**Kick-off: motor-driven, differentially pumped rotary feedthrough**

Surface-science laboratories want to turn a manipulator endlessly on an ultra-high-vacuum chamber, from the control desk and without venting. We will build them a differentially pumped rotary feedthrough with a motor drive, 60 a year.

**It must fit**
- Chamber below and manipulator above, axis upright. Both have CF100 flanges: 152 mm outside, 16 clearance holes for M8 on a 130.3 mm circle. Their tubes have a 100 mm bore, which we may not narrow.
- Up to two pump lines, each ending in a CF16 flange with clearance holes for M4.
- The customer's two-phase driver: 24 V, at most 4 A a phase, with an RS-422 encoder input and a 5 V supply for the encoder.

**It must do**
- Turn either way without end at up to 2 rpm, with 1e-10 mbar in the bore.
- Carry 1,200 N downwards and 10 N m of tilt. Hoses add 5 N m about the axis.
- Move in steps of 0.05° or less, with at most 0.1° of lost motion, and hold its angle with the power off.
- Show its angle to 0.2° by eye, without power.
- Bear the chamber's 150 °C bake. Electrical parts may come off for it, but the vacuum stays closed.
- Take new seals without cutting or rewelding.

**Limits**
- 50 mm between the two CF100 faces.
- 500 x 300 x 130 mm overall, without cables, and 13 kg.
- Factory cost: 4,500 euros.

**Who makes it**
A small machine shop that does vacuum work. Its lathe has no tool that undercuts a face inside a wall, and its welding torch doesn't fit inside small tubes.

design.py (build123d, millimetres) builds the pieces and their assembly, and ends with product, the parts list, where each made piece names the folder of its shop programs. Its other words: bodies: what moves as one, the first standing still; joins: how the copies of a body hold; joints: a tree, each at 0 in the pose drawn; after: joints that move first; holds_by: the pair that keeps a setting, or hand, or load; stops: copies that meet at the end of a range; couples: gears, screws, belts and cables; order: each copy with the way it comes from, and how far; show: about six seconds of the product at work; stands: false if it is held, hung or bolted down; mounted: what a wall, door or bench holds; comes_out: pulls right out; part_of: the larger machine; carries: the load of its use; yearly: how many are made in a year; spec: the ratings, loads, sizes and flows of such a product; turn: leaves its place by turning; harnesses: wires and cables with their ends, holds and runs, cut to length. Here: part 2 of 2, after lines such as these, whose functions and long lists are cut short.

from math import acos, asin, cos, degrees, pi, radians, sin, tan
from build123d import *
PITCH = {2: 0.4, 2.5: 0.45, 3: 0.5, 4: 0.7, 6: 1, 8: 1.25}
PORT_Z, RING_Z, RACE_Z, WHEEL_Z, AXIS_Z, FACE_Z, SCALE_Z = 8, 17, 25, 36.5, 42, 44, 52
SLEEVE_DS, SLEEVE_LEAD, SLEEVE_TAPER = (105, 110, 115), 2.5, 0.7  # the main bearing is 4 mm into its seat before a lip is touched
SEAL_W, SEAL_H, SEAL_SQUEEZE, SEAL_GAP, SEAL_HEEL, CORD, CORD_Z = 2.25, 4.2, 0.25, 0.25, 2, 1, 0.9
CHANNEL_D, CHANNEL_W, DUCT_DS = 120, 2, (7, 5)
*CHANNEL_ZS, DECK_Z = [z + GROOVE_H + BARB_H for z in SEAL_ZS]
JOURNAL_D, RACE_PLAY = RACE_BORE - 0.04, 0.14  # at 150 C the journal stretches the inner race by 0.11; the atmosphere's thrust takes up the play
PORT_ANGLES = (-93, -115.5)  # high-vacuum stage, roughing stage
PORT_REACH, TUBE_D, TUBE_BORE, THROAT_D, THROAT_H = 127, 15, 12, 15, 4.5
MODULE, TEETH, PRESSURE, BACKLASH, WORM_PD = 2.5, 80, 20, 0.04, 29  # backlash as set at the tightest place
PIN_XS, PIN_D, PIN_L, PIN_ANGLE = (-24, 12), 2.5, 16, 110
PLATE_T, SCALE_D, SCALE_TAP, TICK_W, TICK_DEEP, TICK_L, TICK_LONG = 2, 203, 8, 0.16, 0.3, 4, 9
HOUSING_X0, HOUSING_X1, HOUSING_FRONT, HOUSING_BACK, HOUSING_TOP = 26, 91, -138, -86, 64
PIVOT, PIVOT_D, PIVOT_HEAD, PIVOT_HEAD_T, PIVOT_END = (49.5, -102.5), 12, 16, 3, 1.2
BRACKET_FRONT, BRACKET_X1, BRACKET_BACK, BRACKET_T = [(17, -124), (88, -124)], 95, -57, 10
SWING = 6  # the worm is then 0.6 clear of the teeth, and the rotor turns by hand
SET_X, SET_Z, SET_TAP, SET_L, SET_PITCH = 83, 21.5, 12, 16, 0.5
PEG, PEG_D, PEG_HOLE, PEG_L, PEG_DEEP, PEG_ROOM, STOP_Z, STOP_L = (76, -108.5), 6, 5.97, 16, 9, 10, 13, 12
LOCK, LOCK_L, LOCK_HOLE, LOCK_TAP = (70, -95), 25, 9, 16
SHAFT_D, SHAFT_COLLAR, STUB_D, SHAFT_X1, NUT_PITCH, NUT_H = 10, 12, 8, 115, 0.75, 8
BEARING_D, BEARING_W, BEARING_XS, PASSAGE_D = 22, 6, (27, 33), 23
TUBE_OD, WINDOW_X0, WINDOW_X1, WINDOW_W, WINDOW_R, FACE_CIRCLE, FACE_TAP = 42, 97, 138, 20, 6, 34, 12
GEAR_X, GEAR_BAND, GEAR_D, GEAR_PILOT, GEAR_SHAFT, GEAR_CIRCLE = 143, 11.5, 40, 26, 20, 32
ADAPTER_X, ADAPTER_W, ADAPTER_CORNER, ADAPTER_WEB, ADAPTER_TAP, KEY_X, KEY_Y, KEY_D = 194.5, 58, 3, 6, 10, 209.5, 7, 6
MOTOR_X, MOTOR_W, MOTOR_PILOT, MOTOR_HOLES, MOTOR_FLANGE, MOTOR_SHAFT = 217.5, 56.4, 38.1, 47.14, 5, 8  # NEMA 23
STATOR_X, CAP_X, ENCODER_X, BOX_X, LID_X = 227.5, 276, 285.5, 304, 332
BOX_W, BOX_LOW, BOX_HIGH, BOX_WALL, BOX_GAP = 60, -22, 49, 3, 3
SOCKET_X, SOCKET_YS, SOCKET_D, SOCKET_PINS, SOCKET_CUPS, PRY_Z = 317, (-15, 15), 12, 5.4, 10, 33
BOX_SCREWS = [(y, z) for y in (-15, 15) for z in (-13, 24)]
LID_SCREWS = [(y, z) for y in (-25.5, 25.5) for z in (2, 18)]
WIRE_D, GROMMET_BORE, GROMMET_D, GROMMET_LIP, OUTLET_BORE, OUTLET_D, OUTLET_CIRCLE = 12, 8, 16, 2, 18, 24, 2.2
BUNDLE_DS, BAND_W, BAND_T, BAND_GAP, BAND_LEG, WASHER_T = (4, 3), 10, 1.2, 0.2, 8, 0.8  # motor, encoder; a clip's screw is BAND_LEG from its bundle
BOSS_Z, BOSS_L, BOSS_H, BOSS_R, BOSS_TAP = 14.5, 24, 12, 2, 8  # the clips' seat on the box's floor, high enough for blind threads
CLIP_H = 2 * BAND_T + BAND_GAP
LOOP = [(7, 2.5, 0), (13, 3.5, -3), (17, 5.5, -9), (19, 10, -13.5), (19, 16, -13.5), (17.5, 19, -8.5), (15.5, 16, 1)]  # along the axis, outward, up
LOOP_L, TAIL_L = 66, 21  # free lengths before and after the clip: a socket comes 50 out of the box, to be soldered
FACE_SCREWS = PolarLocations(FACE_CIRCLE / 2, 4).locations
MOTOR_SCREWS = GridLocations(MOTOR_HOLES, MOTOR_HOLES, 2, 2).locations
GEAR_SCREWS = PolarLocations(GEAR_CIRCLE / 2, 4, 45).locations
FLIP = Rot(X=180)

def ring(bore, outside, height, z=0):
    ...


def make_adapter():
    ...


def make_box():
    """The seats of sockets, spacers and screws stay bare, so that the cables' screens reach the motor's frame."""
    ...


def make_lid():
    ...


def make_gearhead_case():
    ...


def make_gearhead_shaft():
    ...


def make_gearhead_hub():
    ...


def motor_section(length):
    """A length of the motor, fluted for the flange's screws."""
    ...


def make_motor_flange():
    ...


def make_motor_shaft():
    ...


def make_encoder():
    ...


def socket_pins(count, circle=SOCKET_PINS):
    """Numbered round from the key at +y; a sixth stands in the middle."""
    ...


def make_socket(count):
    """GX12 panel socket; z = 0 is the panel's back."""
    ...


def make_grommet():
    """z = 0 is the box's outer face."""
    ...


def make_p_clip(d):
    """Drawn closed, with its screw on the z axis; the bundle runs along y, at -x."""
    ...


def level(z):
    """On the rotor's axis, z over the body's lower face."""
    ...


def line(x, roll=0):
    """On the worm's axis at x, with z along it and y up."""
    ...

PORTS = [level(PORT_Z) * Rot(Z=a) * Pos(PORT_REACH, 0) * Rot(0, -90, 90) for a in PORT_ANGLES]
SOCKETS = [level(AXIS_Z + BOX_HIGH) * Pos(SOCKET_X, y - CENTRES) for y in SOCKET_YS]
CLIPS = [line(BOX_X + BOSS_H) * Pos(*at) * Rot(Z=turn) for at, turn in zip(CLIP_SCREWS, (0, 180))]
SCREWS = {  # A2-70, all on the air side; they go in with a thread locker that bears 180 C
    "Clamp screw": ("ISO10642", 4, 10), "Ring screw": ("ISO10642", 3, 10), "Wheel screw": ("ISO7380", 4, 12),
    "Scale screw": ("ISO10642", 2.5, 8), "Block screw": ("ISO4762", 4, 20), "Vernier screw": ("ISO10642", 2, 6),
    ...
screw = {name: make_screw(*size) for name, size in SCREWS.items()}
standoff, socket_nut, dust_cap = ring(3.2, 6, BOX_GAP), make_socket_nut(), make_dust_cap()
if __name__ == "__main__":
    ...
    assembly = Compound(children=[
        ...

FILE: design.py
        line(ADAPTER_X) * make_gearhead_case(),  # Gearhead case-1
        line(GEAR_X, -45) * make_gearhead_shaft(),  # Gearhead shaft-1
        line(ADAPTER_X) * make_gearhead_hub(),  # Gearhead hub-1
        *[line(WINDOW_X1, 45) * place * FLIP * screw["Gearhead screw"] for place in FACE_SCREWS],  # Gearhead screw
        line(ADAPTER_X) * make_adapter(),  # Adapter-1
        *[line(ADAPTER_X + ADAPTER_WEB) * place * screw["Adapter screw"] for place in GEAR_SCREWS],  # Adapter screw
        line(MOTOR_X) * make_motor_flange(),  # Motor flange-1
        line(STATOR_X) * motor_section(CAP_X - STATOR_X),  # Motor stator-1
        line(CAP_X) * motor_section(ENCODER_X - CAP_X),  # Motor cap-1
        line(BOX_X - BOX_GAP) * make_encoder(),  # Motor encoder-1
        line(MOTOR_X) * make_motor_shaft(),  # Motor shaft-1
        *[line(MOTOR_X + MOTOR_FLANGE) * place * screw["Motor screw"] for place in MOTOR_SCREWS],  # Motor screw
        *[line(BOX_X - BOX_GAP) * Pos(*at) * standoff for at in BOX_SCREWS],  # Standoff
        line(BOX_X) * make_box(),  # Box-1
        *[line(BOX_X + BOX_WALL) * Pos(*at) * screw["Box screw"] for at in BOX_SCREWS],  # Box screw
        SOCKETS[0] * Pos(Z=-BOX_WALL) * make_socket(4),  # Power socket-1
        SOCKETS[1] * Pos(Z=-BOX_WALL) * make_socket(6),  # Signal socket-1
        *[place * socket_nut for place in SOCKETS],  # Socket nut
        line(BOX_X) * make_grommet(),  # Grommet-1
        CLIPS[0] * make_p_clip(BUNDLE_DS[0]),  # Power clip-1
        CLIPS[1] * make_p_clip(BUNDLE_DS[1]),  # Signal clip-1
        *[place * Pos(Z=CLIP_H) * ring(4.3, 9, WASHER_T) for place in CLIPS],  # Clip washer
        *[place * Pos(Z=CLIP_H + WASHER_T) * screw["Clip screw"] for place in CLIPS],  # Clip screw
        *[place * Pos(Z=2) * dust_cap for place in SOCKETS],  # Dust cap
        line(LID_X) * make_lid(),  # Lid-1
        *[line(LID_X + PLATE_T) * Pos(*at) * screw["Lid screw"] for at in LID_SCREWS],  # Lid screw
    ])


def copies(name, count):
    return [f"{name}-{k + 1}" for k in range(count)]


def made(folder, material, finish):
    return {"folder": folder, "material": material, "finish": finish}


def bought(name, material, finish, grams, **more):
    return {"bought": name, "material": material, "finish": finish, "grams": grams, **more}


def threads(d, z0, z1, places=(Pos(),), male=False, pitch=None):
    return [{"male": male, "d": d, "pitch": pitch or PITCH[d], "from": (p * Pos(Z=z0)).position, "to": (p * Pos(Z=z1)).position} for p in places]


def put(names, way, travel):
    return {"put": names, "from": way, "travel": travel}


def through_window(name, way):
    """A face screw enters by its window, then goes along the axis."""
    outward = [(line(0, 45) * place).position - line(0).position for place in FACE_SCREWS]
    return [{"put": [copy], "path": [[18 * way, 0, 0], out]} for copy, out in zip(copies(name, 4), outward)]


def harness(k, name, wires):
    """The motor's own leads, cut to length and soldered to the cups of socket k. Heat-shrink covers each joint, and fills the clip, so that it grips."""
    y, d, side = SOCKET_YS[k], BUNDLE_DS[k], (-1, 1)[k]
    neck, cups = line(BOX_X - BOX_GAP) * Pos(side * GROMMET_BORE / 4, 0), SOCKETS[k] * Pos(Z=-BOX_WALL - SOCKET_CUPS)
    clip = line(BOX_X + BOSS_H + BAND_T + d / 2) * Pos(y, BOSS_Z)
    loop = [(line(BOX_X + x) * Pos(side * across, z)).position for x, across, z in LOOP]

    def end(copy, by, place, out, circle):
        pins = {str(n): (place * Pos(at)).position for n, at in enumerate(socket_pins(len(wires), circle), 1)}
        return {"on": copy, "by": by, "at": place.position, "out": out, "pins": pins}

    return {"name": name, "after": "Box screw-1",
            "ends": {"motor": end("Motor encoder-1", "lead", neck, RIGHT, OUTLET_CIRCLE),
                     "socket": {**end(f"{name} socket-1", "solder", cups, BELOW, SOCKET_PINS), "amps": SOCKET_AMPS[k], "keyed": f"{len(wires)} pins"}},
            "holds": {"clip": {"by": f"{name} clip-1", "at": clip.position, "along": ABOVE, "after": f"Clip screw-{k + 1}"}},
            "runs": [{"via": ["motor", LOOP_L, *loop, "clip"], "cover": "twisted", "dressed": True},
                     {"via": ["clip", TAIL_L, "socket"], "cover": "shrink"}],
            "wires": [[net, f"motor.{n}", f"socket.{n}", wire, amps] for n, (net, wire, amps) in enumerate(wires, 1)]}


# Net, wire and amps, from pin 1 on. At rest one phase may carry the driver's whole peak.
PHASES = [("A+", "AWG22 black", 2.8), ("A-", "AWG22 green", 2.8), ("B+", "AWG22 red", 2.8), ("B-", "AWG22 blue", 2.8)]
SIGNALS = [("EA+", "AWG26 brown", 0.02), ("EA-", "AWG26 white", 0.02), ("EB+", "AWG26 yellow", 0.02), ("EB-", "AWG26 orange", 0.02),
           ("+5V", "AWG26 red", 0.1), ("0V", "AWG26 black", 0.1)]
SOCKET_AMPS = (5, 3)

ABOVE, BELOW, RIGHT, LEFT, FRONT = [0, 0, 1], [0, 0, -1], [1, 0, 0], [-1, 0, 0], [0, -1, 0]
STEEL, ALLOY, SHEET, SATIN = "stainless steel 304L", "aluminium 6061-T6", "aluminium 5052-H32", "anodised aluminium"
SEALS = {f"{place} seal": f"spring-energised PTFE rotary lip seal {d} x {d + 2 * SEAL_W} x {SEAL_H}, MoS2 filled, FKM heel ring"
         for place, d in zip(("Inner", "Middle", "Outer"), SLEEVE_DS)}
SEAL_UNITS = [[f"{name}{part}-1" for part in ("", " O-ring", " spring")] for name in SEALS]
BEARING = f"thin section bearing 160 x 176 x 8, four-point, stainless, clearance {RACE_PLAY}, 14 kN"
THRUST = "angular contact bearing 7000, 10 x 26 x 8, 30 deg, matched for light preload"
GEAR_RATIO = 3  # microstepped at its 2.8 A peak the motor stalls at 1.13 N m: 3.4 N m at the coupling, 1.2 kN of worm thrust
GEARHEAD = f"planetary gearhead 40, ratio {GEAR_RATIO}, 11 N m, clamp hub 8"
MOTOR = "NEMA 23 stepper motor with encoder, 56 x 84, D shaft 8, 1.6 N m, 24 V 2.8 A"
MAIN_BEARING = [f"Main bearing {part}-1" for part in ("inner ring", "outer ring", "balls")]
WORM_BEARINGS, THRUST_BEARINGS = ([[f"{name} inner ring-{k}", f"{name} outer ring-{k}"] for k in (1, 2)] for name in ("Bearing", "Thrust bearing"))
PORT_WAYS = [[cos(radians(a)), sin(radians(a)), 0] for a in PORT_ANGLES]
PIN_WAY = [0, cos(radians(PIN_ANGLE)), sin(radians(PIN_ANGLE))]
DRIVE = {1: ["Worm housing", "Bush", "Lower bush", "Peg", "Washer", "Shim", "Coupling housing", "Gearhead front", "Gearhead case", "Adapter",
             "Motor flange", "Motor stator", "Motor cap", "Motor encoder", "Box", "Lid", "Power socket", "Signal socket", "Grommet", "Power clip", "Signal clip"],
         2: ["Bearing outer ring", "Thrust bearing outer ring", "Socket nut", "Dust cap", "Clip washer", "Clip screw"],
         4: ["Housing screw", "Gearhead screw", "Adapter screw", "Motor screw", "Standoff", "Box screw", "Lid screw"]}

product = {
    "name": "Differentially pumped rotary feedthrough, CF100, with stepper motor",
    "yearly": 60,
    "pieces": {
        "Body": made("body", STEEL, "stainless"),
        "Pump port": made("pump_port", STEEL, "stainless"),
        "Port ring": made("port_ring", STEEL, "stainless"),
        "Rotor": made("rotor", STEEL, "stainless"),
        "Race clamp": made("race_clamp", STEEL, "stainless"),
        "Guard": made("guard", STEEL, "satin stainless"),
        "Worm wheel": made("worm_wheel", "bronze CuAl10", "bronze, brass-coloured"),
        "Scale": made("scale", SHEET, SATIN),
        "Vernier block": made("vernier_block", ALLOY, SATIN),
        "Vernier": made("vernier", SHEET, SATIN),
        "Bracket": made("bracket", ALLOY, SATIN),
        "Worm housing": made("worm_housing", ALLOY, SATIN),
        "Pivot pin": made("pivot_pin", "stainless steel 303", "stainless"),
        "Worm shaft": made("worm_shaft", "stainless steel 17-4PH", "stainless"),
        "Worm": made("worm", "stainless steel 420", "stainless"),
        "Coupling housing": made("coupling_housing", ALLOY, SATIN),
        "Adapter": made("adapter", ALLOY, SATIN),
        "Box": made("box", ALLOY, "black anodised"),
        "Lid": made("lid", SHEET, "black anodised"),
        **{name: bought(seal, "PTFE", "dark grey plastic", 5, flexible=True) for name, seal in SEALS.items()},
        **{name + " spring": bought(seal, "stainless spring steel 301", "stainless", 1.2, flexible=True) for name, seal in SEALS.items()},
        **{name + " O-ring": bought(seal, "rubber FKM", "black rubber", 0.5) for name, seal in SEALS.items()},
        "Main bearing inner ring": bought(BEARING, "stainless steel 440C", "ground steel", 80),
        "Main bearing outer ring": bought(BEARING, "stainless steel 440C", "ground steel", 85),
        "Main bearing balls": bought(BEARING, "steel balls in a brass cage", "brass", 30),
        "Bearing inner ring": {"bought": "BEARING 6900"},  # shielded, with a grease that bears the bake-out
        "Bearing outer ring": {"bought": "BEARING 6900"},
        "Thrust bearing inner ring": bought(THRUST, "bearing steel 100Cr6", "ground steel", 6),
        "Thrust bearing outer ring": bought(THRUST, "bearing steel 100Cr6", "ground steel", 13),
        "Lock nut": bought("precision lock nut M10 x 0.75, 18 x 8, radial screws", "alloy steel 42CrMo4", "blackened steel", 9, threads=threads(SHAFT_D, 0, NUT_H, pitch=NUT_PITCH)),
        "Shim": bought("shim ring 19 x 26 x 0.5, steel, DIN 988", "steel strip, cold rolled", "steel", 1),
        "Bush": bought("flanged sintered bush 12 x 18 x 8, flange 24 x 3, dry MoS2 for bake-out", "sintered bronze", "brass", 11),
        "Lower bush": bought("wrapped composite bush 12 x 14 x 12", "mild steel strip with sintered bronze and PTFE lining", "tin-plated steel", 3.7),
        "Peg": bought("hardened dowel pin 6 m6 x 16, steel, ISO 8734", "hardened steel, 60 HRC", "ground steel", 3.5),
        **{name: bought(f"fine-pitch set screw M4 x {SET_PITCH}, {length} long, flat point", "stainless steel 304", "stainless", 1,
                        threads=threads(4, 0, -length, male=True, pitch=SET_PITCH)) for name, length in (("Mesh screw", SET_L), ("Stop screw", STOP_L))},
        "Lock screw": {"bought": f"ISO4017 M6x{LOCK_L}", "finish": "stainless"},
        "Circlip": bought("stainless circlip for a 12 mm shaft, DIN 471", "stainless spring steel 301", "stainless", 0.5),
        "Spring pin": bought("slotted spring pin ISO 8752 2.5 x 16, heavy duty, 4.38 kN", "spring steel", "blackened steel", 0.4, flexible=True),
        "Washer": bought("large washer ISO7093 M6, 18 x 1.6, stainless", "stainless steel 304", "stainless", 2.8),
        "Coupling": bought("slit coupling 25 x 30, clamp hubs, bores 8 and 10, 3.5 N m", "stainless steel 303", "stainless", 85),
        "Gearhead front": bought(GEARHEAD, "aluminium", "aluminium", 60, threads=threads(4, 0, 8, FACE_SCREWS)),
        "Gearhead case": bought(GEARHEAD, "steel", "black paint", 230, threads=threads(3, 0, -8, GEAR_SCREWS)),
        "Gearhead shaft": bought(GEARHEAD, "steel", "steel", 30),
        "Gearhead hub": bought(GEARHEAD, "steel", "steel", 40),
        "Motor flange": bought(MOTOR, "die-cast aluminium", "aluminium", 70),
        "Motor stator": bought(MOTOR, "laminated steel", "black paint", 800),
        "Motor cap": bought(MOTOR, "die-cast aluminium", "aluminium", 60),
        "Motor encoder": bought(MOTOR, "die-cast aluminium", "black paint", 70, threads=threads(3, 0, -8, [Pos(*at) for at in BOX_SCREWS])),
        "Motor shaft": bought(MOTOR, "stainless steel 303", "ground steel", 12),
        "Standoff": bought("aluminium round spacer M3 x 3, plain, outside 6", "aluminium", "aluminium", 0.2),
        "Power socket": bought(f"GX aviation connector, 12 mm panel socket, 4 pins, 125 V, {SOCKET_AMPS[0]} A", "zinc alloy, phenolic", "nickel", 6, threads=threads(SOCKET_D, 0, 9.5, male=True, pitch=1)),
        "Signal socket": bought(f"GX aviation connector, 12 mm panel socket, 6 pins, 125 V, {SOCKET_AMPS[1]} A", "zinc alloy, phenolic", "nickel", 6, threads=threads(SOCKET_D, 0, 9.5, male=True, pitch=1)),
        "Socket nut": bought("panel nut M12 x 1, 14 across flats, 2 high", "brass, nickel plated", "nickel", 1, threads=threads(SOCKET_D, 0, 2, pitch=1)),
        "Dust cap": bought("dust cap for a GX12 socket", "rubber", "black rubber", 1),
        "Grommet": bought("rubber grommet for a 12 mm hole, 12 x 8, 3 mm panel", "rubber", "black rubber", 1, flexible=True),
        **{name: bought(f"nylon P-clip {d} mm, 10 wide, M4, black", "PA6", "black plastic", 0.5, flexible=True) for name, d in zip(("Power clip", "Signal clip"), BUNDLE_DS)},
        "Clip washer": {"bought": "ISO7089 M4", "finish": "stainless"},
        **{name: {"bought": f"{standard} M{d}x{length}", "finish": "stainless"} for name, (standard, d, length) in SCREWS.items()},
    },
    "bodies": {
        "frame": ["Body-1"],
        "rotor": ["Rotor-1", MAIN_BEARING[0], "Race clamp-1", "Worm wheel-1", "Scale-1",
                  *copies("Clamp screw", 8), *copies("Wheel screw", 8), *copies("Scale screw", 4)],
        "worm": ["Worm shaft-1", "Worm-1", "Lock nut-1", "Coupling-1", "Gearhead shaft-1", *copies("Spring pin", 2),
                 *copies("Bearing inner ring", 2), *copies("Thrust bearing inner ring", 2)],
        "motor": ["Motor shaft-1", "Gearhead hub-1"],
        "drive": [copy for count, names in DRIVE.items() for name in names for copy in copies(name, count)],
        "mesh screw": ["Mesh screw-1"],
        "lock screw": ["Lock screw-1"],
        "stop screw": ["Stop screw-1"],
    },
    "joins": [
        *[[name, "Body-1", "weld"] for name in copies("Pump port", 2)],  # no torch fits inside: a purged full-penetration TIG butt weld, tacked on a mandrel
        *[[f"Port ring-{k}", f"Pump port-{k}", "press"] for k in (1, 2)],
        *[[name, "Worm housing-1", "press"] for name in ("Bush-1", "Lower bush-1", "Peg-1")],
        ["Pivot pin-1", "Bracket-1", "press"],
        ["Circlip-1", "Pivot pin-1", "snap"],
        *[[name, hub, "press"] for name in copies("Spring pin", 2) for hub in ("Worm shaft-1", "Worm-1")],
        ["Coupling-1", "Worm shaft-1", "clamp"],
        ["Coupling-1", "Gearhead shaft-1", "clamp"],
        ["Gearhead hub-1", "Motor shaft-1", "clamp"],
        ["Grommet-1", "Box-1", "snap"],
        ["Dust cap-1", "Power socket-1", "press"],
        ["Dust cap-2", "Signal socket-1", "press"],
    ],
    "joints": [
        {"name": "swing", "type": "hinge", "on": "frame", "moves": "drive", "at": (level(RING_Z) * Pos(*PIVOT)).position, "axis": ABOVE,
         "range": [0, SWING], "after": {"lock": 180, "mesh": 8 * 360}, "holds_by": ["Worm housing-1", "Bracket-1"]},
        {"name": "lock", "type": "screw", "on": "drive", "moves": "lock screw", "at": (level(RING_Z) * Pos(*LOCK)).position, "axis": BELOW,
         "pitch": PITCH[6], "range": [0, 14 * 360], "comes_out": True},
        {"name": "mesh", "type": "screw", "on": "drive", "moves": "mesh screw", "at": (level(SET_Z) * Pos(SET_X, HOUSING_BACK)).position,
         "axis": FRONT, "pitch": SET_PITCH, "range": [0, 36 * 360], "comes_out": True},
        {"name": "stop", "type": "screw", "on": "frame", "moves": "stop screw", "at": (level(STOP_Z) * Pos(PEG[0], BRACKET_FRONT[0][1])).position,
         "axis": FRONT, "pitch": SET_PITCH, "range": [0, 26 * 360], "comes_out": True},
        {"name": "motor", "type": "hinge", "on": "drive", "moves": "motor", "at": line(MOTOR_X).position, "axis": RIGHT},
        {"name": "worm", "type": "hinge", "on": "drive", "moves": "worm", "at": line(BEARING_XS[0]).position, "axis": RIGHT},
        {"name": "rotor", "type": "hinge", "on": "frame", "moves": "rotor", "at": level(RACE_Z).position, "axis": ABOVE},
    ],
    "stops": [
        {"joint": "swing", "at": 0, "between": ["Peg-1", "Stop screw-1"]},
        {"joint": "swing", "at": SWING, "between": ["Worm housing-1", "Bracket-1"]},
        {"joint": "stop", "at": 0, "between": ["Stop screw-1", "Peg-1"]},
        {"joint": "mesh", "at": 0, "between": ["Mesh screw-1", "Bracket-1"]},
        {"joint": "lock", "at": 0, "between": ["Lock screw-1", "Washer-1"]},
    ],
    "couples": [
        {"follows": "worm", "drive": "motor", "ratio": 1 / GEAR_RATIO, "between": ["Gearhead shaft-1", "Gearhead hub-1"]},
        {"follows": "rotor", "drive": "worm", "ratio": -1 / TEETH, "between": ["Worm wheel-1", "Worm-1"]},
    ],
    "harnesses": [harness(0, "Power", PHASES), harness(1, "Signal", SIGNALS)],
    "order": [
        {"put": ["Body-1"]},
        *[{"group": f"port {k}", "steps": [{"put": [f"Port ring-{k}"]}, put([f"Pump port-{k}"], way, 40)]} for k, way in enumerate(PORT_WAYS, 1)],
        *[put([f"@port {k}"], way, 20) for k, way in enumerate(PORT_WAYS, 1)],
        *[put(unit, ABOVE, 40) for unit in SEAL_UNITS],
        {"group": "rotor", "steps": [
            {"put": ["Rotor-1"]},
            put(MAIN_BEARING, BELOW, 40),
            put(["Race clamp-1"], BELOW, 40),
            put(copies("Clamp screw", 8), BELOW, 40)]},
        put(["@rotor"], ABOVE, 50),
        put(["Guard-1"], ABOVE, 50),
        put(copies("Ring screw", 12), ABOVE, 40),
        put(["Worm wheel-1"], ABOVE, 40),
        put(copies("Wheel screw", 8), ABOVE, 40),
        put(["Scale-1"], ABOVE, 20),
        put(copies("Scale screw", 4), ABOVE, 20),
        put(["Vernier block-1"], RIGHT, 20),
        put(copies("Block screw", 2), RIGHT, 40),
        put(["Vernier-1"], ABOVE, 20),
        put(copies("Vernier screw", 4), ABOVE, 20),
        {"group": "bracket", "steps": [{"put": ["Bracket-1"]}, put(["Pivot pin-1"], BELOW, 75), put(["Stop screw-1"], FRONT, 20)]},
        put(["@bracket"], BELOW, 80),
        put(copies("Bracket screw", 4), BELOW, 40),
        {"group": "drive", "steps": [
            {"put": ["Worm housing-1"]},
            put(["Bush-1"], ABOVE, 20),
            put(["Lower bush-1", "Peg-1"], BELOW, 20),
            {"group": "spindle", "steps": [
                {"put": ["Worm shaft-1"]},
                *[put(bearing, RIGHT, 50) for bearing in THRUST_BEARINGS],
                put(["Lock nut-1"], RIGHT, 40),
                *[put(bearing, LEFT, 70) for bearing in reversed(WORM_BEARINGS)]]},
            put(["@spindle"], RIGHT, 125),
            put(["Worm-1"], LEFT, 60),
            put(copies("Spring pin", 2), PIN_WAY, 30),
            put(["Shim-1"], RIGHT, 40),
            put(["Coupling housing-1"], RIGHT, 40),
            *through_window("Housing screw", 1),
            put(["Coupling-1"], RIGHT, 50)]},
        {**put(["@drive"], ABOVE, 70), "turn": {"at": (level(RING_Z) * Pos(*PIVOT)).position, "axis": ABOVE, "angle": SWING - 0.2}},
        put(["Circlip-1"], ABOVE, 15),
        put(["Mesh screw-1"], FRONT, 60),
        put(["Washer-1"], BELOW, 20),
        put(["Lock screw-1"], BELOW, 40),
        put([f"Gearhead {part}-1" for part in ("front", "case", "shaft", "hub")], RIGHT, 40),
        *through_window("Gearhead screw", -1),
        put(["Adapter-1"], RIGHT, 40),
        put(copies("Adapter screw", 4), RIGHT, 40),
        put([f"Motor {part}-1" for part in ("flange", "stator", "cap", "encoder", "shaft")], RIGHT, 40),
        put(copies("Motor screw", 4), RIGHT, 100),
        put(copies("Standoff", 4), RIGHT, 20),
        {"group": "box", "steps": [{"put": ["Box-1"]}, put(["Grommet-1"], LEFT, 15)]},
        put(["@box"], RIGHT, 20),  # the bare leads are threaded through the grommet
        put(copies("Box screw", 4), RIGHT, 45),
        {"put": ["Power socket-1", "Signal socket-1"], "path": [[0, 0, -11], [30, 0, 0]]},  # soldered and sleeved outside the box first
        put(copies("Socket nut", 2), ABOVE, 20),
        put(["Power clip-1", "Signal clip-1"], RIGHT, 30),
        put(copies("Clip washer", 2), RIGHT, 30),
        put(copies("Clip screw", 2), RIGHT, 30),
        put(copies("Dust cap", 2), ABOVE, 20),
        put(["Lid-1"], RIGHT, 20),
        put(copies("Lid screw", 4), RIGHT, 20),
    ],
    "show": [{"move": {"motor": 60 * TEETH * GEAR_RATIO}, "seconds": 6, "steady": True}],
    "carries": [{"on": ["Rotor-1"], "newtons": 2300}],  # payload and atmosphere
    "stands": False,
    "mounted": ["Body-1"],
    "part_of": "vacuum chamber",
    "spec": {
        "mates": [["Rotor-1", "CF100 flange", level(FACE_Z).position, ABOVE], ["Body-1", "CF100 flange", level(0).position, BELOW],
                  *[[name, "CF16 flange", place.position, way] for name, place, way in zip(copies("Pump port", 2), PORTS, PORT_WAYS)]],
        "vacuum": ["Body-1", "Rotor-1", *copies("Pump port", 2), *SEAL_UNITS[0], *SEAL_UNITS[1], *SEAL_UNITS[2][:2]],
        "mbar": 1e-10,  # in the bore; the pumped channels stand near 0.5 and 1e-4 mbar
        "bake_c": 150,  # with gearhead, motor and box taken off
        "rpm": 2, "volts": 24, "watts": 48, "size": [442, 253, 113], "grams": 11100,
        "flows": [{"of": "vacuum", "bar": 1, "in": (level(z + CHANNEL_W / 2) * Pos(0, CHANNEL_D / 2 - 2)).position, "out": (place * Pos(Z=THROAT_H)).position, "bore": 2}
                  for place, z in zip(PORTS, CHANNEL_ZS)],
        "work": [{"drive": "motor", "by": "motor", "out": "rotor", "newtons": 15000, "rated": 700}],  # at 480 rpm: 35 W at the shaft, and 13 W of losses
        "loads": [{"joint": "rotor", "newton_metres": 15}],
    },
}
